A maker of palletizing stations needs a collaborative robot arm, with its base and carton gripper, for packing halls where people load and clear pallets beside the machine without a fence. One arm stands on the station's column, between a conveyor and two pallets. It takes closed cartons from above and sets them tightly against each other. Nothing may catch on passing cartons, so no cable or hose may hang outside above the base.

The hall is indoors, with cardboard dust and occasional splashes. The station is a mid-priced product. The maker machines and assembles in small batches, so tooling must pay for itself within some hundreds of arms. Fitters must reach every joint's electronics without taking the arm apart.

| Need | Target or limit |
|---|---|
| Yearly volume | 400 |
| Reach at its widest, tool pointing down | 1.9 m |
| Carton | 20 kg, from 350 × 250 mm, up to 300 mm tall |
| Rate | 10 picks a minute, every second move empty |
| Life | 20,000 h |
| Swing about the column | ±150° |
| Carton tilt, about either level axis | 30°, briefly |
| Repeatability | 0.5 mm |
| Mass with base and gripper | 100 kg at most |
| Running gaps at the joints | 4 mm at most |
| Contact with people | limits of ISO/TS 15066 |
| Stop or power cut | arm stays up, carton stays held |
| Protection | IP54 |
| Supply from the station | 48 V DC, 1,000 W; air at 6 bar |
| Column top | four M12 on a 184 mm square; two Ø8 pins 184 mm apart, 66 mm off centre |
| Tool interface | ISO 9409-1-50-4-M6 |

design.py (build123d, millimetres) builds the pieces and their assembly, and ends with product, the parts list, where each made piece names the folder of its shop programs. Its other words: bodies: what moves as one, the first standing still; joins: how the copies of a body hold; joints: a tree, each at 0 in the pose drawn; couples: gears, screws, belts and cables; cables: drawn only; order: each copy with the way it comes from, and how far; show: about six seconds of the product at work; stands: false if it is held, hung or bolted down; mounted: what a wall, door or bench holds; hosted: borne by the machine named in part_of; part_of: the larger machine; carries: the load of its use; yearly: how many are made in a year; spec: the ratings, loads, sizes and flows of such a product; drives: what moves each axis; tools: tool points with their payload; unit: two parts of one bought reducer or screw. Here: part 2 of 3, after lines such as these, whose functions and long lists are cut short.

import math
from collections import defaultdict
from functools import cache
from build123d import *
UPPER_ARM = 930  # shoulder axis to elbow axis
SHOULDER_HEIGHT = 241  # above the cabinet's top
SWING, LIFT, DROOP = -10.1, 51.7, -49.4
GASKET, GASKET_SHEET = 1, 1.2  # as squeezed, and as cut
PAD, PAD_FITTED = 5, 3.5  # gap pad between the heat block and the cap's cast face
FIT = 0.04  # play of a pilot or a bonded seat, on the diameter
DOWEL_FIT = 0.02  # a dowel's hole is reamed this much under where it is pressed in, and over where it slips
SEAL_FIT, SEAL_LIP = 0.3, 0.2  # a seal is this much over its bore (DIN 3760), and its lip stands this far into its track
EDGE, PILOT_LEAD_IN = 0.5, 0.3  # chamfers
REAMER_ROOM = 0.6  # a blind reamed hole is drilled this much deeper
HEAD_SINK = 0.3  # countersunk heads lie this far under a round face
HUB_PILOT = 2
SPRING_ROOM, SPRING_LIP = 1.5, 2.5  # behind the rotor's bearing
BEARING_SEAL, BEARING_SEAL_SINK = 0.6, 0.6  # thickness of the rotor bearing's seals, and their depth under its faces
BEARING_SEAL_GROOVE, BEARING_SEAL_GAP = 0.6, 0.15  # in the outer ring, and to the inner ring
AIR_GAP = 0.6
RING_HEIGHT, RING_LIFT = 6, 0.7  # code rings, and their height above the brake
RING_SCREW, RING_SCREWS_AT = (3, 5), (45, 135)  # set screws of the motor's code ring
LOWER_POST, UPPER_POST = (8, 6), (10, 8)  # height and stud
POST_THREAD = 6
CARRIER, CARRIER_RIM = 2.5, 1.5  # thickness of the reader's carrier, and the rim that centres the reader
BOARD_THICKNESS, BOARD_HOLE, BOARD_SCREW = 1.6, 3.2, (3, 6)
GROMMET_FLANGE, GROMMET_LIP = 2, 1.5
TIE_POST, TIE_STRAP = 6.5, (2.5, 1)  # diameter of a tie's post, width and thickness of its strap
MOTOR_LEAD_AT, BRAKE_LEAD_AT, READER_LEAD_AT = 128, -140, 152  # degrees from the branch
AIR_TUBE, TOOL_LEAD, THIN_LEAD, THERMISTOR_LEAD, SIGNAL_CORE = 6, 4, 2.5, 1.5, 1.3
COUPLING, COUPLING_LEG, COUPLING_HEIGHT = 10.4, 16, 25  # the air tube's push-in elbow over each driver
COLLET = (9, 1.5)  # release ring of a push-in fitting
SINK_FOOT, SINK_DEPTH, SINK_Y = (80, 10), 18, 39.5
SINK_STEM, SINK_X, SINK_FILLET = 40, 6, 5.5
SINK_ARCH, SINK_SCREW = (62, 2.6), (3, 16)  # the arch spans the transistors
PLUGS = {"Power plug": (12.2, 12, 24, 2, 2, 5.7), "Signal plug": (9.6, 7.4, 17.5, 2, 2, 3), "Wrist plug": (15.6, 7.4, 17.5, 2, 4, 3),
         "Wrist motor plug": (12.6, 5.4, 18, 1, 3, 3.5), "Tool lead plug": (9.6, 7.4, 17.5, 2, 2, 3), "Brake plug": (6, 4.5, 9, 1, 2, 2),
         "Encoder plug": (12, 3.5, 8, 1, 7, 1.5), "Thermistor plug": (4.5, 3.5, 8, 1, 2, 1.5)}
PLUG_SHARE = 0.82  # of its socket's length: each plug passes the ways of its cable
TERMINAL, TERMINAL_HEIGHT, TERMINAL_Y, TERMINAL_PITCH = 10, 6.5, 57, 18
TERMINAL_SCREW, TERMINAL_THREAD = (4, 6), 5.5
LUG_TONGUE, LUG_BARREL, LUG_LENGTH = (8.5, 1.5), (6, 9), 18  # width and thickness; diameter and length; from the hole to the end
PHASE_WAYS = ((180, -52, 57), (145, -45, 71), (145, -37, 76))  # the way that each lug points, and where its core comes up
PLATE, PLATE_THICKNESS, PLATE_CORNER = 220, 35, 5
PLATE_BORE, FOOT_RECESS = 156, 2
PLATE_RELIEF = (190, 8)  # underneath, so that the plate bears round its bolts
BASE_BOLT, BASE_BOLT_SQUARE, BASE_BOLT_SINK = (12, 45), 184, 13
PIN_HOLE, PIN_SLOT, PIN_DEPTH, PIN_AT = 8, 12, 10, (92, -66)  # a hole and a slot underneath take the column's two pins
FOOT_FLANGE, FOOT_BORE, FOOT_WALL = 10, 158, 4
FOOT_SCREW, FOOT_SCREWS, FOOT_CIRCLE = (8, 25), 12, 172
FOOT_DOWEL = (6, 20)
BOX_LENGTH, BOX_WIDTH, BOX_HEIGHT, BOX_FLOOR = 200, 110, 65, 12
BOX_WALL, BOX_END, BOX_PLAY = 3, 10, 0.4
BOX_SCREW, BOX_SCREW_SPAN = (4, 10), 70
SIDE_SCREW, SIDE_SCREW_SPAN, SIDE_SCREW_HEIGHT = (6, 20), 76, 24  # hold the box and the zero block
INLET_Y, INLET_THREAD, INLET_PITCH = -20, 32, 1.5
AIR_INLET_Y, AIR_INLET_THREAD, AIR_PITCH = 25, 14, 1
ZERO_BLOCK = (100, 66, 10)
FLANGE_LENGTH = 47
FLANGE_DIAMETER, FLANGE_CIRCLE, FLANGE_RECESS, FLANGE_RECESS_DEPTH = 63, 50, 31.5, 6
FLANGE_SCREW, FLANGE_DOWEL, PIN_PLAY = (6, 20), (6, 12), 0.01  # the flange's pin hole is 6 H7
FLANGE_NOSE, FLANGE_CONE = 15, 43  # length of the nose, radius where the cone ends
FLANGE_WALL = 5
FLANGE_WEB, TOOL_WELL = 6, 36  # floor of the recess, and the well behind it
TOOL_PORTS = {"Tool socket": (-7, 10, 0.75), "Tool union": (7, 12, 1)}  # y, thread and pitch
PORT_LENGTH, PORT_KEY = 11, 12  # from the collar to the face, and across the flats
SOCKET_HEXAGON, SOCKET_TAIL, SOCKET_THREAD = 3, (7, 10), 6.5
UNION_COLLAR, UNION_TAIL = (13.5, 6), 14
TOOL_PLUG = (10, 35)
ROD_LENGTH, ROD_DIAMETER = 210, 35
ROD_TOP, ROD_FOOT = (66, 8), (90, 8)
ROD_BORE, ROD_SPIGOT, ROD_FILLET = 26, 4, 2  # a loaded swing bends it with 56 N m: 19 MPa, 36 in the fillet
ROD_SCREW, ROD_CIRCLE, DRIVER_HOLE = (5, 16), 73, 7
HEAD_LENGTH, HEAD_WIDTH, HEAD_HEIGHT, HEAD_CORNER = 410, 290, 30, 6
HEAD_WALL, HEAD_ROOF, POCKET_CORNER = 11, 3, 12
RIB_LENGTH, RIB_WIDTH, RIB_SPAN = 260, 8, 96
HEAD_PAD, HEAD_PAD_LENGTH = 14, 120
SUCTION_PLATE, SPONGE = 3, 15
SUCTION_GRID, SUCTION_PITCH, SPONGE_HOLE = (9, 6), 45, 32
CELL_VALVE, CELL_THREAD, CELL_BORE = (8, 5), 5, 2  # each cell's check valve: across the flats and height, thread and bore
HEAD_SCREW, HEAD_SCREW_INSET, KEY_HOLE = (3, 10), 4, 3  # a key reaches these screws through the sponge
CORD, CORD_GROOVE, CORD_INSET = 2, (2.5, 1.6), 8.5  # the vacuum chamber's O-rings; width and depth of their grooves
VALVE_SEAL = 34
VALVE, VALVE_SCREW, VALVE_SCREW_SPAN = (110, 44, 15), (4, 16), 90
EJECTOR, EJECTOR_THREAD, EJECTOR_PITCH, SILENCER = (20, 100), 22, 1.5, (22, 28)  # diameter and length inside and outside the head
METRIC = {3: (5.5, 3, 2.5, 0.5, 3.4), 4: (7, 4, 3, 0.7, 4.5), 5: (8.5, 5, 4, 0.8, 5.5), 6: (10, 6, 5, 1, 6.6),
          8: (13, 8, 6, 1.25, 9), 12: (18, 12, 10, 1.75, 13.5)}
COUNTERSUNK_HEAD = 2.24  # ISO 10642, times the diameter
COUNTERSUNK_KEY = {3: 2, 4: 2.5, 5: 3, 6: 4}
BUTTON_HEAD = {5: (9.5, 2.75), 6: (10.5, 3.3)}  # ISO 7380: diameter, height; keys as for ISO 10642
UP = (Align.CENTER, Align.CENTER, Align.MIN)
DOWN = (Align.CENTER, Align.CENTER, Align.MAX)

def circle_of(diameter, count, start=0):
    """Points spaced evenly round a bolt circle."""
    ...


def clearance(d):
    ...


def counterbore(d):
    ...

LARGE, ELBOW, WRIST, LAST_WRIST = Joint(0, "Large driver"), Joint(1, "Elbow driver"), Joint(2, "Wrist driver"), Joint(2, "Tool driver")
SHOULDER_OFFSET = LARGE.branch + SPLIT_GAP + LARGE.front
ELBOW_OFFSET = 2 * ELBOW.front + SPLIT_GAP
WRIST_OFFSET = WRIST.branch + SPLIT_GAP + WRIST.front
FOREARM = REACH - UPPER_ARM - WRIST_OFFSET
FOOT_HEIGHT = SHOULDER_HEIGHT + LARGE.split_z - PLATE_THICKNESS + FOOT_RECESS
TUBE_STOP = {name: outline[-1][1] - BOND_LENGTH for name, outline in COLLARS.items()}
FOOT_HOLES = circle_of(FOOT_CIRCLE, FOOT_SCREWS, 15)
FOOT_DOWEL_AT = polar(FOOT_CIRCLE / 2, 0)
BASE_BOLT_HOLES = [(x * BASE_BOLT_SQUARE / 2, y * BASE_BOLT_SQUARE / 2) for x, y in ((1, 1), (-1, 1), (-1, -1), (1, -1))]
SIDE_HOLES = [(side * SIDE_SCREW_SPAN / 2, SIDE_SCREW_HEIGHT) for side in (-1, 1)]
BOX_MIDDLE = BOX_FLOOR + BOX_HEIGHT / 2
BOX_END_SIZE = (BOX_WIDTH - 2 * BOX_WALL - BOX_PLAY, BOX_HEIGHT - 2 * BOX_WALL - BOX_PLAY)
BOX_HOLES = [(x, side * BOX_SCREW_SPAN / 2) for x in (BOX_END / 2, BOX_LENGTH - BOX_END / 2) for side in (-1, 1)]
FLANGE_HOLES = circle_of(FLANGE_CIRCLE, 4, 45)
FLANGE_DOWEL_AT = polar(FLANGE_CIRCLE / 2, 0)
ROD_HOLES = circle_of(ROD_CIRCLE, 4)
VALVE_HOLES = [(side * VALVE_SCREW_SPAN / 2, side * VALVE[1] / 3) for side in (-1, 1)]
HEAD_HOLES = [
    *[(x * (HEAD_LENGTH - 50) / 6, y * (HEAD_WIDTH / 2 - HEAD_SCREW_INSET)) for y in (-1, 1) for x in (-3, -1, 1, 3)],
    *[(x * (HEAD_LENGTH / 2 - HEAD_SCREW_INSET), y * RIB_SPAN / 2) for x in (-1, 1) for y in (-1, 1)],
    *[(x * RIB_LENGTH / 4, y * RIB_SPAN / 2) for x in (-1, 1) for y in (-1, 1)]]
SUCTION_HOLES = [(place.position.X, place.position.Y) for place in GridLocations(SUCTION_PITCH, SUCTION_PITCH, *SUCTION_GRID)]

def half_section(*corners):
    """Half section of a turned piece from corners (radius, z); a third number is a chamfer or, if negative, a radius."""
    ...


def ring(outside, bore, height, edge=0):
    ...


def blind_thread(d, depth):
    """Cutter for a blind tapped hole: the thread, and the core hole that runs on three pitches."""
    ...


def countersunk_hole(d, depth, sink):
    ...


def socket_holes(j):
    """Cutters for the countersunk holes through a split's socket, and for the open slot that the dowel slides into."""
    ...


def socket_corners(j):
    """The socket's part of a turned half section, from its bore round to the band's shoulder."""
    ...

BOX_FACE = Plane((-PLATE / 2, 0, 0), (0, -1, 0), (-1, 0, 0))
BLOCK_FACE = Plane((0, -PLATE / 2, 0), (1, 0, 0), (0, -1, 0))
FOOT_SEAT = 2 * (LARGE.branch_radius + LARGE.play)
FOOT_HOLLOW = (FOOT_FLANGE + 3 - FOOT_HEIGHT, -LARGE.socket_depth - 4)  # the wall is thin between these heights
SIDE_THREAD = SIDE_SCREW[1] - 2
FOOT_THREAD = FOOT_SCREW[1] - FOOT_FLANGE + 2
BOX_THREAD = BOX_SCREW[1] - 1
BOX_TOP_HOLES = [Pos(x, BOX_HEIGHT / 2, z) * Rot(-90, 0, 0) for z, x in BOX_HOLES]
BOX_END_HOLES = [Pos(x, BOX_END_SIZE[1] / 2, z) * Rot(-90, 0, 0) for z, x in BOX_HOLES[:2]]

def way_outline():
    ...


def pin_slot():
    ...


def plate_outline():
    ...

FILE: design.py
def make_base_plate():
    with BuildPart() as part:
        extrude(plate_outline(), PLATE_THICKNESS)
        Hole(PLATE_BORE / 2)
        Cylinder(PLATE_RELIEF[0] / 2, PLATE_RELIEF[1], align=UP, mode=Mode.SUBTRACT)
        with Locations((0, 0, PLATE_THICKNESS)):
            Cylinder(FOOT_SEAT / 2, FOOT_RECESS, align=DOWN, mode=Mode.SUBTRACT)
            with Locations(*BASE_BOLT_HOLES):
                CounterBoreHole(clearance(BASE_BOLT[0]) / 2, counterbore(BASE_BOLT[0]) / 2, BASE_BOLT_SINK)
        chamfer(part.faces().sort_by(Axis.Z)[-1].outer_wire().edges(), EDGE)
        chamfer([wire.edge() for wire in part.faces().sort_by(Axis.Z)[-1].inner_wires()], PILOT_LEAD_IN)
        chamfer([edge for edge in part.edges().filter_by(GeomType.CIRCLE) if math.isclose(edge.radius, PLATE_BORE / 2)], EDGE)
        with Locations((0, 0, PLATE_THICKNESS - FOOT_RECESS)):
            with Locations(*FOOT_HOLES):
                add(blind_thread(FOOT_SCREW[0], FOOT_THREAD), mode=Mode.SUBTRACT)
            with Locations(FOOT_DOWEL_AT):
                Hole((FOOT_DOWEL[0] - DOWEL_FIT) / 2)
        with Locations(BOX_FACE, BLOCK_FACE):
            with Locations(*SIDE_HOLES):
                add(blind_thread(SIDE_SCREW[0], SIDE_THREAD), mode=Mode.SUBTRACT)
        extrude(BOX_FACE * way_outline(), -PLATE / 2, mode=Mode.SUBTRACT)
        extrude(pin_slot(), PIN_DEPTH, mode=Mode.SUBTRACT)
        with Locations(PIN_AT):
            Cylinder((PIN_HOLE + PIN_PLAY) / 2, PIN_DEPTH, align=UP, mode=Mode.SUBTRACT)
            Cylinder(PIN_HOLE / 2 - 0.1, PIN_DEPTH + REAMER_ROOM, align=UP, mode=Mode.SUBTRACT)
        chamfer(part.faces().sort_by(Axis.Z)[0].edges(), EDGE)
        chamfer(part.faces().sort_by(Axis.X)[0].inner_wires().sort_by(SortBy.LENGTH)[-1].edges(), EDGE)  # the way's mouth
    return part.part


def foot_section():
    """From the split at z = 0 down to the base plate."""
    j = LARGE
    return half_section(*socket_corners(j), (j.branch_radius, -FOOT_HEIGHT, 0.6), (FOOT_BORE / 2, -FOOT_HEIGHT, 0.5),
                        (FOOT_BORE / 2, FOOT_FLANGE - FOOT_HEIGHT), (j.spigot_radius, FOOT_FLANGE - FOOT_HEIGHT, -2))


def make_foot():
    with BuildPart() as part:
        revolve(foot_section(), Axis.Z)
        with Locations((0, 0, FOOT_HOLLOW[0])):
            Cylinder(LARGE.branch_radius - FOOT_WALL, FOOT_HOLLOW[1] - FOOT_HOLLOW[0], align=UP, mode=Mode.SUBTRACT)
        add(socket_holes(LARGE), mode=Mode.SUBTRACT)
        with Locations((0, 0, -FOOT_HEIGHT)):
            with Locations(*FOOT_HOLES):
                Cylinder(clearance(FOOT_SCREW[0]) / 2, FOOT_FLANGE, align=UP, mode=Mode.SUBTRACT)
            with Locations(FOOT_DOWEL_AT):
                Cylinder((FOOT_DOWEL[0] + DOWEL_FIT) / 2, FOOT_FLANGE, align=UP, mode=Mode.SUBTRACT)
    return part.part


def make_terminal_box():
    """A length of box section along z, its top toward +y."""
    with BuildPart() as part:
        with BuildSketch():
            Rectangle(BOX_WIDTH, BOX_HEIGHT)
            Rectangle(BOX_WIDTH - 2 * BOX_WALL, BOX_HEIGHT - 2 * BOX_WALL, mode=Mode.SUBTRACT)
        extrude(amount=BOX_LENGTH)
        with Locations(*BOX_TOP_HOLES):
            add(countersunk_hole(BOX_SCREW[0], BOX_WALL, 0), mode=Mode.SUBTRACT)
    return part.part


def box_end(holes):
    with BuildPart() as part:
        with BuildSketch():
            RectangleRounded(*BOX_END_SIZE, 1)
            for x, y, d in holes:
                with Locations((x, y)):
                    Circle(d / 2, mode=Mode.SUBTRACT)
        extrude(amount=BOX_END)
        with Locations(*BOX_END_HOLES):
            add(blind_thread(BOX_SCREW[0], BOX_THREAD), mode=Mode.SUBTRACT)
    return part.part


BOX_MOUNT_HOLES = [(x, y - BOX_MIDDLE, clearance(SIDE_SCREW[0])) for x, y in SIDE_HOLES]
INLET_HOLES = [(-INLET_Y, 0, INLET_THREAD), (-AIR_INLET_Y, 0, AIR_INLET_THREAD)]
ZERO_BLOCK_SINK = METRIC[SIDE_SCREW[0]][1]


def make_box_mount():
    with BuildPart() as part:
        add(box_end(BOX_MOUNT_HOLES))
        extrude(Pos(0, -BOX_MIDDLE) * way_outline(), BOX_END, mode=Mode.SUBTRACT)
    return part.part


def make_inlet_plate():
    return box_end(INLET_HOLES)


def make_zero_block():
    """A square laid on its face gives the base joint its zero."""
    with BuildPart() as part:
        with BuildSketch():
            RectangleRounded(*ZERO_BLOCK[:2], 3, align=(Align.CENTER, Align.MIN))
        extrude(amount=ZERO_BLOCK[2])
        chamfer(part.edges().group_by(Axis.Z)[-1], EDGE)
        with Locations(*[(x, y, ZERO_BLOCK[2]) for x, y in SIDE_HOLES]):
            CounterBoreHole(clearance(SIDE_SCREW[0]) / 2, counterbore(SIDE_SCREW[0]) / 2, ZERO_BLOCK_SINK)
    return part.part


# ---------------------------------------------------------------- tool flange, rod and vacuum head

FLANGE_THREAD = FLANGE_SCREW[1] - ROD_TOP[1] + 1.5
FLANGE_DOWEL_DEPTH = FLANGE_DOWEL[1] / 2 + 1
WELL_FLOOR = FLANGE_RECESS_DEPTH + FLANGE_WEB  # behind the tool face
ROD_THREAD = ROD_SCREW[1] - ROD_FOOT[1] + 1.3
VALVE_SEAT = 10  # thickness under the heads of the valve unit's screws
VALVE_THREAD = VALVE_SCREW[1] - VALVE_SEAT + 1.5
EJECTOR_HOLE = Pos(-HEAD_LENGTH / 2, 0, -HEAD_HEIGHT / 2) * Rot(0, -90, 0)
EJECTOR_WINDOW = 0.7 * EJECTOR[1]  # from its collar to its suction window
HEAD_THREAD = HEAD_SCREW[1] - SUCTION_PLATE + 1


def tool_flange_section():
    """From the split at z = 0 down to the tool face. A web closes it."""
    j, face, nose = WRIST, -FLANGE_LENGTH, FLANGE_NOSE - FLANGE_LENGTH
    return half_section(
        *socket_corners(j), (j.branch_radius, -j.band_width - 5, -6), (FLANGE_CONE, nose, -4), (FLANGE_DIAMETER / 2, nose),
        (FLANGE_DIAMETER / 2, face, 0.8), (FLANGE_RECESS / 2, face, 0.5), (FLANGE_RECESS / 2, face + FLANGE_RECESS_DEPTH),
        (0, face + FLANGE_RECESS_DEPTH), (0, face + WELL_FLOOR), (TOOL_WELL / 2, face + WELL_FLOOR),
        (TOOL_WELL / 2, nose + FLANGE_WALL, 0.5), (FLANGE_CONE - 4, nose + FLANGE_WALL), (j.spigot_radius, -j.socket_depth - 2))


def make_tool_flange():
    with BuildPart() as part:
        revolve(tool_flange_section(), Axis.Z)
        add(socket_holes(WRIST), mode=Mode.SUBTRACT)
        with Locations(*[Pos(x, y, -FLANGE_LENGTH) * Rot(180, 0, 0) for x, y in FLANGE_HOLES]):
            add(blind_thread(FLANGE_SCREW[0], FLANGE_THREAD), mode=Mode.SUBTRACT)
        with Locations((*FLANGE_DOWEL_AT, -FLANGE_LENGTH)):
            Cylinder((FLANGE_DOWEL[0] + PIN_PLAY) / 2, FLANGE_DOWEL_DEPTH, align=UP, mode=Mode.SUBTRACT)
            Cylinder(FLANGE_DOWEL[0] / 2 - 0.1, FLANGE_DOWEL_DEPTH + REAMER_ROOM, align=UP, mode=Mode.SUBTRACT)
        for y, thread, _ in TOOL_PORTS.values():
            with Locations((0, y)):
                Hole(thread / 2)
    return part.part


def rod_section():
    """Stands on the head at z = 0; its top mates with ISO 9409-1-50-4-M6."""
    foot, top, spigot, bore, shank = ROD_FOOT[0] / 2, ROD_TOP[0] / 2, (FLANGE_RECESS - FIT) / 2, ROD_BORE / 2, ROD_DIAMETER / 2
    low, high = ROD_FOOT[1], ROD_LENGTH - ROD_TOP[1]
    return half_section((bore, -ROD_SPIGOT, 0.8), (spigot, -ROD_SPIGOT, 0.6), (spigot, 0), (foot, 0, EDGE), (foot, low, EDGE),
                        (shank, low, -ROD_FILLET), (shank, high, -ROD_FILLET), (top, high, EDGE), (top, ROD_LENGTH, EDGE),
                        (spigot, ROD_LENGTH), (spigot, ROD_LENGTH + ROD_SPIGOT, 0.6), (bore, ROD_LENGTH + ROD_SPIGOT, 0.8))


def make_rod():
    with BuildPart() as part:
        revolve(rod_section(), Axis.Z)
        with Locations(*ROD_HOLES):
            Hole(clearance(ROD_SCREW[0]) / 2)
        with Locations(*FLANGE_HOLES):  # a driver reaches the flange's screws through these
            Cylinder(DRIVER_HOLE / 2, ROD_FOOT[1], align=UP, mode=Mode.SUBTRACT)
        with Locations((0, 0, ROD_LENGTH)):
            with Locations(*FLANGE_HOLES):
                Hole(clearance(FLANGE_SCREW[0]) / 2, ROD_TOP[1])
            with Locations(FLANGE_DOWEL_AT):
                Hole((FLANGE_DOWEL[0] - DOWEL_FIT) / 2, ROD_TOP[1])
    return part.part


def head_outline():
    with BuildSketch() as sketch:
        RectangleRounded(HEAD_LENGTH, HEAD_WIDTH, HEAD_CORNER)
    return sketch.sketch


def cord_line(grown=0):
    """The middle of the groove in the head's rim, between the screws and the chamber."""
    inset = CORD_INSET - grown
    with BuildSketch() as sketch:
        RectangleRounded(HEAD_LENGTH - 2 * inset, HEAD_WIDTH - 2 * inset, POCKET_CORNER + HEAD_WALL - inset)
    return sketch.sketch


def head_pocket(deep):
    """The vacuum chamber round its two ribs; its deep part also goes round the pad under the rod."""
    with BuildSketch() as sketch:
        RectangleRounded(HEAD_LENGTH - 2 * HEAD_WALL, HEAD_WIDTH - 2 * HEAD_WALL, POCKET_CORNER)
        with GridLocations(0, RIB_SPAN, 1, 2):
            SlotOverall(RIB_LENGTH, RIB_WIDTH, mode=Mode.SUBTRACT)
        if deep:
            Rectangle(HEAD_PAD_LENGTH, RIB_SPAN, mode=Mode.SUBTRACT)
            fillet([v for v in sketch.vertices() if abs(abs(v.X) - HEAD_PAD_LENGTH / 2) < 0.01], POCKET_CORNER)
    return sketch.sketch


def make_vacuum_head():
    """A tray that is open downward; its top lies on z = 0."""
    with BuildPart() as part:
        extrude(head_outline(), -HEAD_HEIGHT)
        chamfer(part.edges().group_by(Axis.Z)[-1], EDGE)
        extrude(Pos(0, 0, -HEAD_HEIGHT) * head_pocket(False), HEAD_HEIGHT - HEAD_PAD, mode=Mode.SUBTRACT)
        extrude(Pos(0, 0, -HEAD_HEIGHT) * head_pocket(True), HEAD_HEIGHT - HEAD_ROOF, mode=Mode.SUBTRACT)
        Hole(FLANGE_RECESS / 2)
        width, depth = CORD_GROOVE
        extrude(Pos(0, 0, -HEAD_HEIGHT) * (cord_line(width / 2) - cord_line(-width / 2)), depth, dir=(0, 0, 1), mode=Mode.SUBTRACT)
        with Locations((0, 0, -HEAD_PAD)):  # the valve unit shuts the rod's bore off from the chamber
            add(ring(VALVE_SEAL + 2 * width, VALVE_SEAL, depth), mode=Mode.SUBTRACT)
        with Locations(*ROD_HOLES):
            add(blind_thread(ROD_SCREW[0], ROD_THREAD), mode=Mode.SUBTRACT)
        with Locations(*[Pos(x, y, -HEAD_PAD) * Rot(180, 0, 0) for x, y in VALVE_HOLES]):
            add(blind_thread(VALVE_SCREW[0], VALVE_THREAD), mode=Mode.SUBTRACT)
        with Locations(*[Pos(x, y, -HEAD_HEIGHT) * Rot(180, 0, 0) for x, y in HEAD_HOLES]):
            add(blind_thread(HEAD_SCREW[0], HEAD_THREAD), mode=Mode.SUBTRACT)
        with Locations(EJECTOR_HOLE):
            Cylinder(EJECTOR_THREAD / 2, HEAD_WALL, align=DOWN, mode=Mode.SUBTRACT)
    return part.part


def suction_sheet(thickness, hole):
    with BuildPart() as part:
        with BuildSketch():
            add(head_outline())
            with Locations(*SUCTION_HOLES):
                Circle(hole / 2, mode=Mode.SUBTRACT)
        extrude(amount=thickness)
    return part.part


def make_suction_plate():
    with BuildPart() as part:
        add(suction_sheet(SUCTION_PLATE, CELL_THREAD))
        with Locations(*[Pos(x, y, 0) * Rot(180, 0, 0) for x, y in HEAD_HOLES]):
            add(countersunk_hole(HEAD_SCREW[0], SUCTION_PLATE, 0), mode=Mode.SUBTRACT)
    return part.part


def make_sponge():
    with BuildPart() as part:
        add(suction_sheet(SPONGE, SPONGE_HOLE))
        with Locations(*HEAD_HOLES):
            Hole(KEY_HOLE / 2)
    return part.part


# ---------------------------------------------------------------- bought parts

def make_screw(d, length):
    head, height, key = METRIC[d][:3]
    with BuildPart() as part:
        revolve(half_section((0, height), (0, -length), (d / 2, -length, 0.1 * d), (d / 2, 0), (head / 2, 0), (head / 2, height, 0.1 * d)), Axis.Z)
        with BuildSketch(Plane.XY.offset(height)):
            RegularPolygon(key / 2, 6, major_radius=False)
        extrude(amount=-0.55 * height, mode=Mode.SUBTRACT)
    return part.part


def make_countersunk_screw(d, length):
    head = COUNTERSUNK_HEAD * d
    with BuildPart() as part:
        revolve(half_section((0, 0), (0, -length), (d / 2, -length, 0.1 * d), (d / 2, (d - head) / 2), (head / 2, 0)), Axis.Z)
        with BuildSketch():
            RegularPolygon(COUNTERSUNK_KEY[d] / 2, 6, major_radius=False)
        extrude(amount=-0.44 * d, mode=Mode.SUBTRACT)
    return part.part


def make_button_screw(d, length):
    head, height = BUTTON_HEAD[d]
    with BuildPart() as part:
        revolve(half_section((0, height), (0, -length), (d / 2, -length, 0.1 * d), (d / 2, 0), (head / 2, 0), (head / 2, height / 3, -height / 2),
                             (0.22 * head, height)), Axis.Z)
        with BuildSketch(Plane.XY.offset(height)):
            RegularPolygon(COUNTERSUNK_KEY[d] / 2, 6, major_radius=False)
        extrude(amount=-0.6 * height, mode=Mode.SUBTRACT)
    return part.part


def make_set_screw(d, length):
    with BuildPart() as part:
        Cylinder(d / 2, length, align=DOWN)
        chamfer(part.edges().sort_by(Axis.Z)[0], 0.12 * d)
        with BuildSketch():
            RegularPolygon(d / 4, 6, major_radius=False)
        extrude(amount=-d / 2, mode=Mode.SUBTRACT)
    return part.part


def make_dowel(d, length):
    with BuildPart() as part:
        Cylinder(d / 2, length, align=UP)
        chamfer(part.edges().filter_by(GeomType.CIRCLE), 0.1 * d)
    return part.part


def make_standoff(length, stud):
    with BuildPart() as part:
        with BuildSketch():
            RegularPolygon(2.75, 6, major_radius=False)
        extrude(amount=length)
        Cylinder(1.5, stud, align=DOWN)
        with Locations((0, 0, length)):
            Cylinder(1.5, POST_THREAD, align=DOWN, mode=Mode.SUBTRACT)
    return part.part


def make_seal(j):
    """Its back lies at z = 0, and its lip looks outward, against the dust."""
    track, outside, width = j.seal[0] / 2, (j.seal[1] + SEAL_FIT) / 2, j.seal[2]
    with BuildPart() as part:
        revolve(half_section((outside, 0, 0.4), (outside, -width), (outside - 1.3, -width), (outside - 1.3, -1.3), (track + 1.8, -1.3),
                             (track + 0.8, -width + 0.2), (track - SEAL_LIP, -width + 0.8), (track + 1, 0)), Axis.Z)
    return part.part


def make_valve_seal():
    with BuildPart() as part:
        Torus((VALVE_SEAL + CORD) / 2, CORD / 2)
    return part.part


def make_head_seal():
    line = cord_line().wire()
    with BuildPart() as part:
        with BuildSketch(Plane(line @ 0, z_dir=line % 0)):
            Circle(CORD / 2)
        sweep(path=line)
    return part.part


def make_spacer(j):
    return ring(j.spacer, clearance(j.cap_screw[0]), GASKET)


def make_reducer_housing(j):
    """Its flange's seat is z = 0, the output looks down."""
    (flange, thickness), (body, depth), (output, height) = j.gear_flange, j.gear_body, j.gear_output
    bore, low = j.gear_shaft[0] / 2 + 0.45, HUB_PILOT + 1 - height
    with BuildPart() as part:
        revolve(half_section((bore, depth), (bore, -2), (output / 2 + 0.45, -2), (output / 2 + 0.45, low), (body / 2, low, 0.8), (body / 2, -thickness),
                             (flange / 2, -thickness, 0.5), (flange / 2, 0, 0.5), (body / 2, 0), (body / 2, depth, 0.8)), Axis.Z)
        with Locations(*j.gear_holes):
            Cylinder(clearance(j.gear_screw[0]) / 2, thickness, align=DOWN, mode=Mode.SUBTRACT)
    return part.part


def make_reducer_output(j):
    output, height = j.gear_output
    with BuildPart() as part:
        with Locations((0, 0, -height)):
            add(ring(output, j.gear_shaft[0] + 0.9, height - 2.3, 0.5))
            with Locations(*j.output_holes):
                Cylinder(j.output_screw[0] / 2, j.output_thread, align=UP, mode=Mode.SUBTRACT)
    return part.part


def make_wave_generator(j):
    """The reducer's hollow input shaft, which carries the cam."""
    (outside, bore), low, back, end = j.gear_shaft, 0.5 - j.gear_output[1], j.gear_body[1] + 0.4, j.input_z - j.gear_z
    with BuildPart() as part:
        revolve(half_section((bore / 2, low), (outside / 2, low), (outside / 2, back), (j.gear_input[0] / 2, back), (j.gear_input[0] / 2, end, 0.5), (bore / 2, end)), Axis.Z)
        with Locations(*[(x, y, end) for x, y in j.input_holes]):
            Cylinder(j.input_screw[0] / 2, j.input_screw[1] - j.shaft_web + 0.5, align=DOWN, mode=Mode.SUBTRACT)
    return part.part


def make_stator(j):
    outside, bore, stack = j.stator
    with BuildPart() as part:
        add(ring(outside, bore, stack, 0.3))
        with PolarLocations(bore / 2, j.slots):  # slot mouths
            Box(2.4, 1.2, stack, align=UP, mode=Mode.SUBTRACT)
    return part.part


def make_windings(j):
    (outside, bore, stack), (height, rim) = j.stator, j.winding
    with BuildPart() as part:
        with Locations((0, 0, -height), (0, 0, stack)):
            add(ring(outside - 2 * rim, bore + 2.6, height))
        with Locations((0, 0, -height), (0, 0, stack + height)):
            with PolarLocations((outside + bore) / 4, j.slots):  # between the coils
                Box((outside - bore) / 2, 1.2, 1.5 * height, mode=Mode.SUBTRACT)
    return part.part


def make_rotor(j):
    outside, length = j.stator[1] - 2 * AIR_GAP, j.stator[2] + 4
    with BuildPart() as part:
        add(ring(outside, j.rotor_bore, length, 0.3))
        with PolarLocations(outside / 2, j.poles):  # between the magnets
            Box((outside - j.rotor_bore) / 2, 0.5, length, align=UP, mode=Mode.SUBTRACT)
    return part.part


def bearing_ring(j, outside, bore):
    with BuildPart() as part:
        add(ring(outside, bore, j.bearing[2], 0.4))
        with Locations((0, 0, j.bearing[2] / 2)):  # raceway
            Torus(j.ball_circle / 2, j.balls[0] / 2 + 0.04, mode=Mode.SUBTRACT)
    return part.part


def make_bearing_inner_ring(j):
    return bearing_ring(j, j.ball_circle - 0.6 * j.balls[0], j.bearing[0])


def make_bearing_outer_ring(j):
    with BuildPart() as part:
        add(bearing_ring(j, j.bearing[1], j.ball_circle + 0.6 * j.balls[0]))
        add(make_bearing_seals(j), mode=Mode.SUBTRACT)
    return part.part


def make_bearing_balls(j):
    ball, count = j.balls
    with BuildPart() as part:
        with Locations((0, 0, j.bearing[2] / 2 - 0.2 * ball)):  # cage
            add(ring(j.ball_circle + 0.35 * ball, j.ball_circle - 0.35 * ball, 0.8 * ball))
        with Locations((0, 0, j.bearing[2] / 2)):
            with PolarLocations(j.ball_circle / 2, count):
                Sphere(ball / 2)
    return part.part


def make_bearing_seals(j):
    """One on each side, in a groove of the outer ring."""
    outside, bore = j.ball_circle + 0.6 * j.balls[0] + 2 * BEARING_SEAL_GROOVE, j.ball_circle - 0.6 * j.balls[0] + 2 * BEARING_SEAL_GAP
    with BuildPart() as part:
        with Locations((0, 0, BEARING_SEAL_SINK), (0, 0, j.bearing[2] - BEARING_SEAL_SINK - BEARING_SEAL)):
            add(ring(outside, bore, BEARING_SEAL))
    return part.part


def make_wave_spring(j):
    return ring(j.bearing[1] - 1, j.bearing[1] - 5.6, SPRING_ROOM)


BRAKE_FLANGE, BRAKE_DISC, BRAKE_LIFT = 2.5, 3.5, 0.3  # the lift is the gap on each side of the released disc


def make_brake(j):
    """Friction flange, spacer sleeves, armature and coil body."""
    (outside, length), bore, armature = j.brake, j.brake_seat[0] + 7, BRAKE_FLANGE + BRAKE_DISC
    with BuildPart() as part:
        add(ring(outside, bore, BRAKE_FLANGE))
        with Locations((0, 0, armature)):
            add(ring(outside, bore, length - armature, 0.5))
        with Locations((0, 0, armature + 3)):  # gap behind the armature
            add(ring(outside, outside - 2, 0.3), mode=Mode.SUBTRACT)
        with Locations(*j.brake_holes):
            Cylinder(j.brake_screw[0] / 2 + 1.4, armature + 1, align=UP)
            Cylinder(clearance(j.brake_screw[0]) / 2, length, align=UP, mode=Mode.SUBTRACT)
        with Locations(*[(x, y, length) for x, y in j.post_holes]):
            Cylinder(1.5, LOWER_POST[1] + 1, align=DOWN, mode=Mode.SUBTRACT)
    return part.part


def make_brake_disc(j):
    with BuildPart() as part:
        with Locations((0, 0, BRAKE_FLANGE + BRAKE_LIFT)):
            Cylinder(j.brake_circle / 2 - j.brake_screw[0] / 2 - 2.4, BRAKE_DISC - 2 * BRAKE_LIFT, align=UP)
        with Locations((0, 0, 1)):
            Cylinder(j.brake_seat[0] / 2 + 3, j.brake[1] / 2, align=UP)
        with BuildSketch():
            Circle(j.brake_seat[0] / 2)
            Rectangle(j.brake[0], j.brake_seat[1], mode=Mode.INTERSECT)
        extrude(amount=j.brake[1], mode=Mode.SUBTRACT)
    return part.part


def ring_screw_places(radius):
    return [Rot(0, 0, angle) * Pos(radius, 0, RING_HEIGHT / 2) * Rot(0, 90, 0) for angle in RING_SCREWS_AT]


def make_motor_code_ring(j):
    """Its track lies on top; two set screws hold it on the rotor shaft."""
    with BuildPart() as part:
        add(ring(j.motor_ring, j.ring_seat, RING_HEIGHT, 0.4))
        with Locations(*ring_screw_places(0)):
            Cylinder(RING_SCREW[0] / 2, j.motor_ring, align=UP, mode=Mode.SUBTRACT)
    return part.part


def make_output_code_ring(j):
    """Its neck reaches through the reader, and the bearing stops on it."""
    with BuildPart() as part:
        add(ring(j.output_ring, j.tube_bearing[0], RING_HEIGHT, 0.2))
        add(ring(j.tube_bearing[0] + 2, j.tube_bearing[0], j.tube_bearing_z - j.ring_z, 0.2))
    return part.part


def make_tube_bearing_ring(j, outer):
    # Balls and shields aren't drawn
    bore, outside, width = j.tube_bearing
    middle = (bore + outside) / 2
    return ring(outside, middle + 0.3, width, 0.2) if outer else ring(middle - 0.3, bore, width, 0.2)


def make_reader(j):
    """One board with a sensor over the motor's ring, two opposite ones over the output's, and a socket under its edge."""
    with BuildPart() as part:
        add(ring(2 * j.reader_radius, j.tube_bearing[0] + 4, BOARD_THICKNESS))
        with Locations(*j.post_holes):
            Hole(BOARD_HOLE / 2)
        with Locations(((j.motor_ring + j.ring_seat) / 4, 0), *circle_of(j.output_ring - 4.5, 2, 90)):
            Box(4, 4, 0.7, align=DOWN)
        with Locations(Rot(0, 0, READER_LEAD_AT) * Pos(j.reader_radius - 4, 0)):
            Box(6, 8, 3, align=DOWN)
    return part.part


def make_pad(length, width, thickness):
    with BuildPart() as part:
        Box(length, width, thickness, align=UP)
    return part.part


def make_gap_pad(j):
    return make_pad(j.block_thickness, j.block_width, PAD)


def make_grommet(j):
    """Sits in the driver, whose underside is z = 0."""
    bore, hole, low, top = j.grommet / 2, j.board[2] / 2, -GROMMET_FLANGE, BOARD_THICKNESS + GROMMET_FLANGE
    with BuildPart() as part:
        revolve(half_section((bore, low, -1.5), (hole + GROMMET_LIP, low, -0.8), (hole + GROMMET_LIP, 0), (hole, 0), (hole, BOARD_THICKNESS),
                             (hole + GROMMET_LIP, BOARD_THICKNESS), (hole + GROMMET_LIP, top, -0.8), (bore, top, -1.5)), Axis.Z)
    return part.part


def make_tie(j):
    """A cable tie on a post that is screwed to the driver from below; it stands on z = 0 and the cable runs along x."""
    width, thickness = TIE_STRAP
    with BuildPart() as part:
        Cylinder(TIE_POST / 2, j.tie_height - j.harness / 2 - 0.2, align=UP)
        Cylinder(BOARD_SCREW[0] / 2, POST_THREAD, align=UP, mode=Mode.SUBTRACT)
        with Locations(Pos(-width / 2, 0, j.tie_height) * Rot(0, 90, 0)):
            add(ring(j.harness + 0.2 + 2 * thickness, j.harness + 0.2, width))
    return part.part


def make_phase_terminal():
    # Its solder pins aren't drawn
    with BuildPart() as part:
        Box(TERMINAL, TERMINAL, TERMINAL_HEIGHT, align=UP)
        chamfer(part.edges().group_by(Axis.Z)[-1], 0.3)
        with Locations((0, 0, TERMINAL_HEIGHT)):
            Hole(TERMINAL_SCREW[0] / 2, TERMINAL_THREAD)
    return part.part


def make_phase_lug():
    """Its tongue lies on z = 0, and its sleeved barrel points along x."""
    (width, thickness), (diameter, length) = LUG_TONGUE, LUG_BARREL
    with BuildPart() as part:
        with BuildSketch():
            Circle(width / 2)
            Rectangle(LUG_LENGTH - length + 1, diameter - 1, align=(Align.MIN, Align.CENTER))
        extrude(amount=thickness)
        Hole(clearance(TERMINAL_SCREW[0]) / 2)
        with Locations(Pos(LUG_LENGTH, 0, diameter / 2 + 0.2) * Rot(0, 90, 0)):
            Cylinder(diameter / 2, length, align=DOWN)
            Cylinder(LARGE.phase_core / 2, length - 2, align=DOWN, mode=Mode.SUBTRACT)
    return part.part


def make_air_coupling():
    """Push-in elbow with its corner at the origin; its legs point down and along x."""
    legs = Rot(180, 0, 0), Rot(0, 90, 0)
    with BuildPart() as part:
        Box(*[COUPLING - 1] * 3)
        fillet(part.edges(), 2)
        with Locations(*[leg * Pos(0, 0, COUPLING_LEG) for leg in legs]):
            Cylinder(COLLET[0] / 2, COUPLING_LEG - 3, align=DOWN)
            with Locations((0, 0, -COLLET[1])):
                Cylinder(COUPLING / 2, COUPLING_LEG / 2, align=DOWN)
            Cylinder(AIR_TUBE / 2, 2 * AIR_TUBE, align=DOWN, mode=Mode.SUBTRACT)
        with Locations(*legs):
            Cylinder(AIR_TUBE / 3, COUPLING_LEG, align=UP, mode=Mode.SUBTRACT)
        Box(*[0.75 * AIR_TUBE] * 3, mode=Mode.SUBTRACT)
    return part.part

def make_plug(name):
    """The cores leave its top; its latch or key is toward -x."""
    length, width, height = PLUGS[name][:3]
    with BuildPart() as part:
        Box(width, length, 0.55 * height, align=UP)
        Box(width - 0.8, PLUG_SHARE * length, height, align=UP)
        chamfer(part.edges().group_by(Axis.Z)[-1], 0.5)
        with Locations((-width / 2, 0, 0.3 * height)):
            Box(0.25 * width, 0.25 * length, 0.55 * height, align=UP)
    return part.part


def make_inlet():
    """Circular panel connector; it bears on z = 0."""
    with BuildPart() as part:
        with BuildSketch():
            RegularPolygon(18, 6, major_radius=False)
        extrude(amount=4)
        Cylinder(14, 20, align=UP)
        Cylinder(INLET_THREAD / 2, BOX_END, align=DOWN)
        with Locations((0, 0, 20)):
            Cylinder(12, 12, align=DOWN, mode=Mode.SUBTRACT)
        with Locations((0, 0, 8)):
            with PolarLocations(7.5, 8):
                Cylinder(1.2, 9, align=UP)
    return part.part


def make_air_inlet():
    """Bulkhead push-in union; it bears on z = 0."""
    with BuildPart() as part:
        with BuildSketch():
            RegularPolygon(8.5, 6, major_radius=False)
        extrude(amount=6)
        Cylinder(6, 12, align=UP)
        Cylinder(AIR_INLET_THREAD / 2, BOX_END, align=DOWN)
        Hole(AIR_TUBE / 2)
    return part.part


def make_tool_socket():
    """Its hexagon bears on z = 0, and its thread goes down through the flange's web."""
    with BuildPart() as part:
        with BuildSketch():
            RegularPolygon(PORT_KEY / 2, 6, major_radius=False)
        extrude(amount=SOCKET_HEXAGON)
        Cylinder(SOCKET_TAIL[0] / 2, SOCKET_TAIL[1], align=UP)
        Cylinder(TOOL_PORTS["Tool socket"][1] / 2, PORT_LENGTH, align=DOWN)
        with Locations((0, 0, -PORT_LENGTH)):
            Cylinder(4, SOCKET_THREAD, align=UP, mode=Mode.SUBTRACT)
    return part.part


def make_tool_union():
    """Its collar bears on z = 0, and its thread goes down through the flange's web; each end has a release ring."""
    with BuildPart() as part:
        Cylinder(UNION_COLLAR[0] / 2, UNION_COLLAR[1], align=UP)
        with BuildSketch(Plane.XY.offset(UNION_COLLAR[1])):
            RegularPolygon(PORT_KEY / 2, 6, major_radius=False)
        extrude(amount=UNION_TAIL - UNION_COLLAR[1] - COLLET[1])
        Cylinder(TOOL_PORTS["Tool union"][1] / 2, FLANGE_WEB, align=DOWN)
        Cylinder(COUPLING / 2, PORT_LENGTH - COLLET[1], align=DOWN)
        with Locations((0, 0, -PORT_LENGTH)):
            Cylinder(COLLET[0] / 2, PORT_LENGTH + UNION_TAIL, align=UP)
        Hole(AIR_TUBE / 2)
    return part.part


def make_tool_plug():
    """It bears on the socket at z = 0."""
    radius, length = TOOL_PLUG[0] / 2, TOOL_PLUG[1]
    with BuildPart() as part:
        revolve(half_section((0, length), (0, -5), (4, -5, 0.5), (4, 0), (radius, 0, 0.3), (radius, length - 10), (radius - 1.8, length)), Axis.Z)
    return part.part


def make_valve_unit():
    """Hangs under z = 0; air and lead come in from above, and the air leaves for the ejector toward -x."""
    with BuildPart() as part:
        Box(*VALVE, align=DOWN)
        fillet(part.edges().filter_by(Axis.Z), 3)
        with GridLocations(0, 2 * AIR_TUBE, 1, 2):
            Cylinder(5, 4, align=UP)
        with Locations(*[Pos(x, y, -VALVE[2]) * Rot(180, 0, 0) for x, y in VALVE_HOLES]):
            CounterBoreHole(clearance(VALVE_SCREW[0]) / 2, counterbore(VALVE_SCREW[0]) / 2, VALVE[2] - VALVE_SEAT)
        with Locations(Pos(VALVE[0] / 2, 0, -VALVE[2] / 2) * Rot(0, 90, 0)):  # port of the blow-off and the vacuum switch
            Cylinder(3, 8, align=DOWN, mode=Mode.SUBTRACT)
    return part.part


def make_cell_valve():
    """Its head bears on z = 0 from below, inside the sponge's cell."""
    # Its ball, seat and screen aren't drawn
    with BuildPart() as part:
        with BuildSketch():
            RegularPolygon(CELL_VALVE[0] / 2, 6, major_radius=False)
        extrude(amount=-CELL_VALVE[1])
        Cylinder(CELL_THREAD / 2, SUCTION_PLATE, align=UP)
        Hole(CELL_BORE / 2)
    return part.part


def make_ejector():
    """A cartridge in its holder, whose collar bears on z = 0; the silencer stands outside."""
    radius, length = EJECTOR[0] / 2, EJECTOR[1]
    with BuildPart() as part:
        revolve(half_section((0, 0), (0, -length), (radius - 4, -length), (radius, 12 - length), (radius, -HEAD_WALL), (EJECTOR_THREAD / 2, -HEAD_WALL),
                             (EJECTOR_THREAD / 2, 0)), Axis.Z)
        Cylinder(SILENCER[0] / 2, SILENCER[1], align=UP)
        chamfer(part.edges().sort_by(Axis.Z)[-1], 1.5)
        with BuildSketch():
            RegularPolygon(EJECTOR_THREAD / 2 + 2, 6, major_radius=False)
        extrude(amount=4)
        with Locations(Pos(0, 0, -EJECTOR_WINDOW) * Rot(90, 0, 0)):
            Hole(radius / 2)
    return part.part


# ---------------------------------------------------------------- where each piece sits, what holds it, and when it goes in

PLACES = defaultdict(list)  # piece: the place of each copy
BODIES = defaultdict(list)  # body: its copies
JOINS, BOUGHT = [], {}


def put(piece, body, *places):
    """Enters copies of a piece, and gives their names."""
    first = len(PLACES[piece]) + 1
    PLACES[piece].extend(places)
    names = [f"{piece}-{first + k}" for k in range(len(places))]
    BODIES[body].extend(names)
    return names


def put_fasteners(kind, size, body, places):
    standard, mark = {"Screw": ("ISO4762", "M"), "Countersunk screw": ("ISO10642", "M"), "Button screw": ("ISO7380", "M"),
                      "Set screw": ("ISO4026", "M"), "Dowel": ("ISO2338", "")}[kind]
    piece = f"{kind} {mark}{size[0]}x{size[1]}"
    BOUGHT[piece] = {"bought": f"{standard} {mark}{size[0]}x{size[1]}"} | ({} if kind == "Dowel" else {"finish": "blackened steel"})
    return put(piece, body, *places)


def join(first, second, how):
    JOINS.append([first[0], second[0], how])


def point(frame, x=0, y=0, z=0):
    return [round(v, 3) for v in (frame * Pos(x, y, z)).position]


def way(frame, x=0, y=0, z=1):
    return [round(v, 6) for v in ((frame * Pos(x, y, z)).position - frame.position).normalized()]


def step(copies, frame, side, travel):
    """Puts copies in along the frame's z, from its upper (1) or lower (-1) side."""
    return {"put": copies, "from": way(frame, z=side), "travel": round(travel, 1)}


def group(name, steps, frame, side, travel):
    return [{"group": name, "steps": steps}, step([f"@{name}"], frame, side, travel)]


def screwed(size, body, frame, holes, z, side=1, kind="Screw"):
    """Screws whose heads bear at the height z of the frame, on its upper or lower side; gives their step."""
    places = [frame * Pos(x, y, z) * Rot(90 - 90 * side, 0, 0) for x, y in holes]
    return step(put_fasteners(kind, size, body, places), frame, side, size[1] + 2)


def beside_the_rod(size, frame, holes, z, side):
    """Screws between the rod's flanges come in from the side, one by one."""
    steps = [screwed(size, "tool", frame, [hole], z, side, "Button screw") for hole in holes]
    return [{"put": s["put"], "path": [[0, 0, side * (size[1] + 10)], [round(8 * x, 3), round(8 * y, 3), 0]]} for s, (x, y) in zip(steps, holes)]


def close_split(j, body, frame, spigot, band_piece=None):
    """Dowel, radial screws and band of one split; gives their steps."""
    place = frame * j.dowel_hole(j.band_radius - HEAD_SINK - j.dowel[1])
    dowel = put_fasteners("Dowel", j.dowel, body, [place])
    join(dowel, spigot, "press")
    steps = [step(dowel, place, 1, j.dowel[1] + 2)]
    for hole in j.split_holes(j.band_radius - HEAD_SINK):
        steps.append(screwed(j.split_screw, body, frame * hole, [(0, 0)], 0, kind="Countersunk screw"))
    return steps + [{"put": put(band_piece or f"{j.name} band", body, frame * Pos(0, 0, -j.band_width)), "in_place": "opened"}]


def close_cap(j, body, frame):
    """Gasket, cap and screws of one housing; gives their steps."""
    screws = put_fasteners("Screw", j.cap_screw, body, [frame * Pos(x, y, j.cap_seat_z(x)) for x, y in j.cap_holes])
    face = frame * j.mouth_plane.location
    spacers = put("Wrist spacer" if j.name == "Wrist" else "Large spacer", body, *[face * Pos(*j.on_mouth(x, y)) for x, y in j.cap_holes])
    gasket_piece = put(f"{j.name} gasket", body, face)
    return [*group(f"{gasket_piece[0]} with washers", [{"put": gasket_piece}, step(spacers, face, 1, 5)], frame, 1, 60),
            step(put(f"{j.name} cap", body, frame), frame, 1, 80), step(screws, frame, 1, j.rear - j.mouth + 40)]


def socket_place(j, name):
    _, x, y, angle = j.sockets[name]
    return Pos(x, y, j.parts_z) * Rot(0, 0, angle)


def lug_places(j):
    return [Pos(x, y, j.parts_z + TERMINAL_HEIGHT) * Rot(0, 0, angle) for (x, y), (angle, _, _) in zip(j.terminals, PHASE_WAYS)]


def coupling_place(j):
    return Pos(0, j.lane, j.parts_z + COUPLING_HEIGHT)


class Drive:
    """One axis: its housing in the body `on`, and its output in the body `drives`, whose socket lies at `output`."""

    def __init__(self, axis, j, gear, frame, on, output, drives):
        self.axis, self.j, self.gear, self.frame, self.on, self.output, self.drives = axis, j, gear, frame, on, output, drives
        self.rotor_body = f"{axis} rotor"
        self.housing = put(f"{j.name} housing", on, frame)
        self.steps = [{"put": self.housing}, *group(f"{axis} unit", self.unit(), frame, -1, j.reader_z + j.front + 10),
                      screwed(j.gear_screw, on, frame, j.gear_holes, j.gear_z - j.gear_flange[1], -1),
                      *self.hub_steps(), *self.encoders(), *self.electronics()]

    def at(self, z):
        return self.frame * Pos(0, 0, z)

    def unit(self):
        """Reducer, motor, brake and the motor's code ring, built up on the bench."""
        j, size, on, spins, frame = self.j, self.j.name, self.on, self.rotor_body, self.frame
        gear = put(f"{self.gear} reducer", on, self.at(j.gear_z))
        self.flexspline = put(f"{self.gear} reducer output", self.drives, self.output * Pos(0, 0, j.gear_z - j.split_z))
        self.generator = put(f"{self.gear} wave generator", spins, self.at(j.gear_z))
        shaft = self.shaft = put(f"{size} rotor shaft", spins, self.at(j.input_z))
        self.rotor = put(f"{size} rotor", spins, self.at(j.stack_z - 2))
        inner, outer = put(f"{size} bearing inner ring", spins, self.at(j.bearing_z)), put(f"{size} bearing outer ring", on, self.at(j.bearing_z))
        balls = put(f"{size} bearing balls", spins, self.at(j.bearing_z))  # they go round with the inner ring
        seals = put(f"{size} bearing seals", on, self.at(j.bearing_z))
        spring = put(f"{size} wave spring", on, self.at(j.bearing_z + j.bearing[2]))
        case = put(f"{size} motor case", on, self.at(j.gear_z))
        self.stator, windings = put(f"{size} stator", on, self.at(j.stack_z)), put(f"{size} windings", on, self.at(j.stack_z))
        brake, disc = put(f"{size} brake", on, self.at(j.brake_z)), put(f"{size} brake disc", spins, self.at(j.brake_z))
        join(self.rotor, shaft, "glue"), join(inner, shaft, "press"), join(self.stator, case, "glue")
        code_ring = put(f"{size} motor code ring", spins, self.at(j.ring_z))
        set_screws = [screwed(RING_SCREW, spins, self.at(j.ring_z) * place, [(0, 0)], RING_SCREW[1], kind="Set screw")
                      for place in ring_screw_places((j.ring_seat - FIT) / 2)]
        length = j.ring_z + RING_HEIGHT - j.gear_z
        return [{"put": gear + self.flexspline + self.generator},
                *group(f"{self.axis} shaft", [{"put": shaft}, step(self.rotor, frame, 1, length), step(inner + balls + outer + seals, frame, 1, length)], frame, 1, 20),
                screwed(j.input_screw, spins, frame, j.input_holes, j.input_z + j.shaft_web), step(spring, frame, 1, length),
                *group(f"{self.axis} stator", [{"put": case}, step(self.stator + windings, frame, -1, length)], frame, 1, length + 10),
                step(brake + disc, frame, 1, 45), screwed(j.brake_screw, on, frame, j.brake_holes, j.post_z), step(code_ring, frame, 1, 20), *set_screws]

    def hub_steps(self):
        j, body, output = self.j, self.drives, self.output
        seal = put(f"{j.name} seal", self.on, self.at(j.seal_z))
        self.hub, self.tube = put(f"{j.name} hub", body, output), put(f"{j.name} cable tube", body, output)
        join(seal, self.housing, "press"), join(self.tube, self.hub, "glue")
        return [step(seal, self.frame, -1, 15),
                *group(f"{self.axis} hub", [{"put": self.hub}, step(self.tube, output, 1, 20)], output, -1, j.board_z - j.split_z + 10),
                screwed(j.output_screw, body, output, j.output_holes, -j.hub_drop, -1)]

    def on_posts(self, piece, z):
        return put(piece, self.on, *[self.frame * Pos(x, y, z) for x, y in self.j.post_holes])

    def encoders(self):
        """The output's code ring, the reader, and the cable tube's bearing with its nut and carrier, from the open end. None is pressed on:
        they come off in the reverse order, and the hub then leaves with its tube, which passes the wave generator."""
        j, size, on = self.j, self.j.name, self.on
        inner, outer = (put(f"{size} tube bearing {name} ring", body, self.at(j.tube_bearing_z)) for name, body in (("inner", self.drives), ("outer", on)))
        return [step(copies, self.frame, 1, 80) for copies in (
            put(f"{size} output code ring", self.drives, self.at(j.ring_z)), self.on_posts("Lower standoff", j.post_z),
            put(f"{size} encoder reader", on, self.at(j.reader_z)), inner + outer, put(f"{size} tube nut", self.drives, self.at(j.nut_z)),
            put(f"{size} reader carrier", on, self.at(j.carrier_z)), self.on_posts("Upper standoff", j.carrier_z + CARRIER))]

    def board_steps(self):
        """The driver with its sockets, terminals, ties and grommet."""
        j, on, frame, top = self.j, self.on, self.frame, self.at(self.j.parts_z)
        board = put(j.driver, on, self.at(j.board_z))
        plugs = [put(socket[0], on, frame * socket_place(j, name))[0] for name, socket in j.sockets.items()]
        plugs += put("Phase terminal", on, *[top * Pos(*at) for at in j.terminals])
        JOINS.extend([plug, board[0], "solder"] for plug in plugs)  # only the socket is soldered: its plug pulls out
        ties = [put(f"{j.tie_sizes[name][0]} tie", on, top * place)[0] for name, place in j.ties.items()]
        grommet = put("Wrist grommet" if j.name == "Wrist" else "Large grommet", on, self.at(j.board_z))
        return [{"put": board}, step(plugs, frame, 1, 10), step(ties, frame, 1, 10),
                screwed(BOARD_SCREW, on, frame, [tie[1:3] for tie in j.tie_sizes.values()], j.board_z, -1), step(grommet, frame, 1, 10)]

    def electronics(self):
        """Driver and heat block, from the open end."""
        j, size, on, frame, large = self.j, self.j.name, self.on, self.frame, self.j.name != "Wrist"
        block = put(f"{size} heat block", on, self.at(j.shelf_z))
        pad = put(f"{size} gap pad", on, frame * Pos(j.block_holes[0][0], 0, j.shelf_z + j.block_height))
        join(pad, block, "glue")  # by its tacky face
        return [*group(f"{self.axis} driver", self.board_steps(), frame, 1, 60),
                screwed(BOARD_SCREW, on, frame, j.post_holes[2:] if large else j.post_holes, j.parts_z), *(self.lugs() + self.sink() if large else []),
                step(block, frame, 1, 120), screwed(j.block_screw, on, frame, j.block_holes, j.case_z), step(pad, frame, 1, 10)]

    def lugs(self):
        """The motor's cores are cut to three lengths, so that they fit the terminals in one order only."""
        j, on, frame = self.j, self.on, self.frame
        return [step(put("Phase lug", on, *[frame * place for place in lug_places(j)]), frame, 1, 10),
                screwed(TERMINAL_SCREW, on, frame, j.terminals, j.parts_z + TERMINAL_HEIGHT + LUG_TONGUE[1])]

    def coupling(self):
        """Pushed onto the two lengths of air tube that meet over the driver, which carry it."""
        return step(put("Air coupling", self.on, self.frame * coupling_place(self.j)), self.frame, 1, 15)

    def sink(self):
        """The bridge loses 20 W in a loaded cycle; 2.2 K/W to the cap and the board's own 4 K/W keep it 30 K over them."""
        j, on, frame = self.j, self.on, self.frame
        sink = put(f"{j.name} bridge sink", on, self.at(j.parts_z))
        lower = put("Bridge pad", on, frame * Pos(0, SINK_Y, j.parts_z))
        upper = put("Sink pad", on, frame * Pos(SINK_X, SINK_Y, j.parts_z + j.sink_height))
        join(lower, sink, "glue"), join(upper, sink, "glue")  # by their tacky faces
        return [step(lower, frame, 1, 60), step(sink, frame, 1, 60), screwed(SINK_SCREW, on, frame, j.post_holes[:2], j.parts_z + SINK_FOOT[1]),
                step(upper, frame, 1, 10)]


def link(piece, body, collars, start, end):
    """A tube bonded, in a jig that clocks them, into its two collars, which lie at the splits start and end; gives the collars and the steps."""
    near, far = (put(f"{name.capitalize()} collar", body, frame) for name, frame in zip(collars, (start, end)))
    pipe = put(piece, body, start * Pos(0, 0, TUBE_STOP[collars[0]]))
    join(pipe, near, "glue"), join(pipe, far, "glue")
    return near, far, group(piece.lower(), [{"put": near}, step(pipe, start, 1, 50), step(far, start, 1, 50)], start, 1, 25)


def arm_frame(origin, branch, cap):
    return CABINET * Pos(0, 0, SHOULDER_HEIGHT) * Rot(0, 0, SWING) * Plane(origin, branch, cap).location


# The chain of axes. Before the swing, the arm reaches toward -x.
X, Y, Z = Vector(1, 0, 0), Vector(0, 1, 0), Vector(0, 0, 1)
UPPER_WAY, FOREARM_WAY = (-X.rotate(Axis.Y, angle) for angle in (LIFT, DROOP))
SHOULDER = -Y * SHOULDER_OFFSET
ELBOW_DRIVE = SHOULDER + UPPER_WAY * UPPER_ARM
ELBOW_COMPANION = ELBOW_DRIVE + Y * ELBOW_OFFSET
WRIST_1 = ELBOW_COMPANION + FOREARM_WAY * FOREARM
WRIST_2 = WRIST_1 - Y * WRIST_OFFSET
WRIST_3 = WRIST_2 - X * WRIST_OFFSET
HANG = -WRIST.split_z + FLANGE_LENGTH + ROD_LENGTH + HEAD_HEIGHT + SUCTION_PLATE + SPONGE  # wrist to the sponge's face
CABINET = Pos(0, 0, HANG - SHOULDER_HEIGHT - WRIST_3.Z)  # the cabinet's top; the sponge's face is at z = 0
F1, F2, F3 = arm_frame((0, 0, 0), -Y, Z), arm_frame(SHOULDER, UPPER_WAY, -Y), arm_frame(ELBOW_DRIVE, -UPPER_WAY, -Y)
COMPANION = arm_frame(ELBOW_COMPANION, FOREARM_WAY, Y)
F4, F5, F6 = arm_frame(WRIST_1, -FOREARM_WAY, Y), arm_frame(WRIST_2, Y, X), arm_frame(WRIST_3, X, Z)
FOOT = CABINET * Pos(0, 0, SHOULDER_HEIGHT + LARGE.split_z)
BOX_SIDE, BLOCK_SIDE = CABINET * BOX_FACE.location, CABINET * BLOCK_FACE.location
BOX = BOX_SIDE * Pos(0, BOX_MIDDLE)
FLANGE = Pos(*point(F6, z=WRIST.split_z))  # the head lies square to the base
TOOL_FACE = FLANGE * Pos(0, 0, -FLANGE_LENGTH)
HEAD = TOOL_FACE * Pos(0, 0, -ROD_LENGTH)
WELL = TOOL_FACE * Pos(0, 0, WELL_FLOOR)
EJECTOR_SEAT = HEAD * EJECTOR_HOLE


def branch_of(frame, j):
    return frame * j.branch_plane.location


J1 = Drive("J1", LARGE, "Base", F1, "turret", FOOT, "base")
J2 = Drive("J2", LARGE, "Shoulder", F2, "upper arm", branch_of(F1, LARGE), "turret")
J3 = Drive("J3", ELBOW, "Elbow", F3, "upper arm", COMPANION * ELBOW.neck_plane.location, "forearm")
J4 = Drive("J4", WRIST, "Wrist", F4, "forearm", branch_of(F5, WRIST), "wrist 1")
J5 = Drive("J5", WRIST, "Wrist", F5, "wrist 1", branch_of(F6, WRIST), "wrist 2")
J6 = Drive("J6", LAST_WRIST, "Wrist", F6, "wrist 2", FLANGE, "tool")
DRIVES = (J1, J2, J3, J4, J5, J6)


def arm_steps():
    """From the base joint out to the tool flange."""
    steps = [*J1.steps, *group("J2", J2.steps, J2.output, 1, 25), *close_split(LARGE, "turret", J2.output, J2.hub)]
    start, end = branch_of(F2, LARGE), branch_of(F3, ELBOW)
    near, far, tube_steps = link("Upper tube", "upper arm", ("shoulder", "elbow"), start, end)
    steps += [*tube_steps, *close_split(LARGE, "upper arm", start, near),
              *group("J3", J3.steps, end, -1, 25), *close_split(ELBOW, "upper arm", end, far)]
    companion = put("Forearm housing", "forearm", COMPANION)
    steps += [step(companion, J3.output, -1, 25), *close_split(ELBOW, "forearm", J3.output, J3.hub)]
    start, end = branch_of(COMPANION, ELBOW), branch_of(F4, WRIST)
    near, far, tube_steps = link("Forearm tube", "forearm", ("forearm", "wrist"), start, end)
    steps += [*tube_steps, *close_split(ELBOW, "forearm", start, near),
              *group("J4", J4.steps, end, -1, 25), *close_split(WRIST, "forearm", end, far)]
    for before, drive in ((J4, J5), (J5, J6)):
        steps += [*group(drive.axis, drive.steps, before.output, -1, 25), *close_split(WRIST, drive.on, before.output, before.hub)]
    flange = put("Tool flange", "tool", FLANGE)
    ports = [step(put(name, "tool", WELL * Pos(0, y)), FLANGE, 1, FLANGE_LENGTH) for name, (y, _, _) in TOOL_PORTS.items()]
    return steps + [*group("flange", [{"put": flange}, *ports], FLANGE, -1, 25), *close_split(WRIST, "tool", FLANGE, J6.hub)]


def base_steps():
    """Plate, foot, box and zero block, the box's ends bedded in silicone; then the arm. Harness and air tube are fitted to the inlets
    on the bench, and led through the box and the way into the open foot before the box is shut."""
    seat = PLATE_THICKNESS - FOOT_RECESS
    plate, foot = put("Base plate", "base", CABINET), put("Foot", "base", FOOT)
    dowel = put_fasteners("Dowel", FOOT_DOWEL, "base", [CABINET * Pos(*FOOT_DOWEL_AT, seat - FOOT_DOWEL[1] / 2 - 2)])
    join(dowel, plate, "press")
    steps = [{"put": plate}, screwed(BASE_BOLT, "base", CABINET, BASE_BOLT_HOLES, PLATE_THICKNESS - BASE_BOLT_SINK),
             step(dowel, CABINET, 1, 20), step(foot, CABINET, 1, 20), screwed(FOOT_SCREW, "base", CABINET, FOOT_HOLES, seat + FOOT_FLANGE)]
    lid, top = BOX * Pos(0, 0, BOX_LENGTH), BOX * Pos(0, BOX_HEIGHT / 2) * Rot(-90, 0, 0)
    inlets = put("Inlet", "base", lid * Pos(-INLET_Y, 0)) + put("Air inlet", "base", lid * Pos(-AIR_INLET_Y, 0))
    return steps + [
        step(put("Box mount", "base", BOX), BOX, 1, 20), screwed(SIDE_SCREW, "base", BOX_SIDE, SIDE_HOLES, BOX_END),
        step(put("Terminal box", "base", BOX), BOX, 1, 30),
        *group("inlets", [{"put": put("Inlet plate", "base", lid * Pos(0, 0, -BOX_END))}, step(inlets, BOX, 1, 15)], BOX, 1, 20),
        screwed(BOX_SCREW, "base", top, [(x, -z) for z, x in BOX_HOLES], 0, kind="Countersunk screw"),
        step(put("Zero block", "base", BLOCK_SIDE), BLOCK_SIDE, 1, 20),
        screwed(SIDE_SCREW, "base", BLOCK_SIDE, SIDE_HOLES, ZERO_BLOCK[2] - ZERO_BLOCK_SINK),
        *group("arm", arm_steps(), CABINET, 1, 25), *close_split(LARGE, "base", FOOT, J1.hub, "Foot band")]
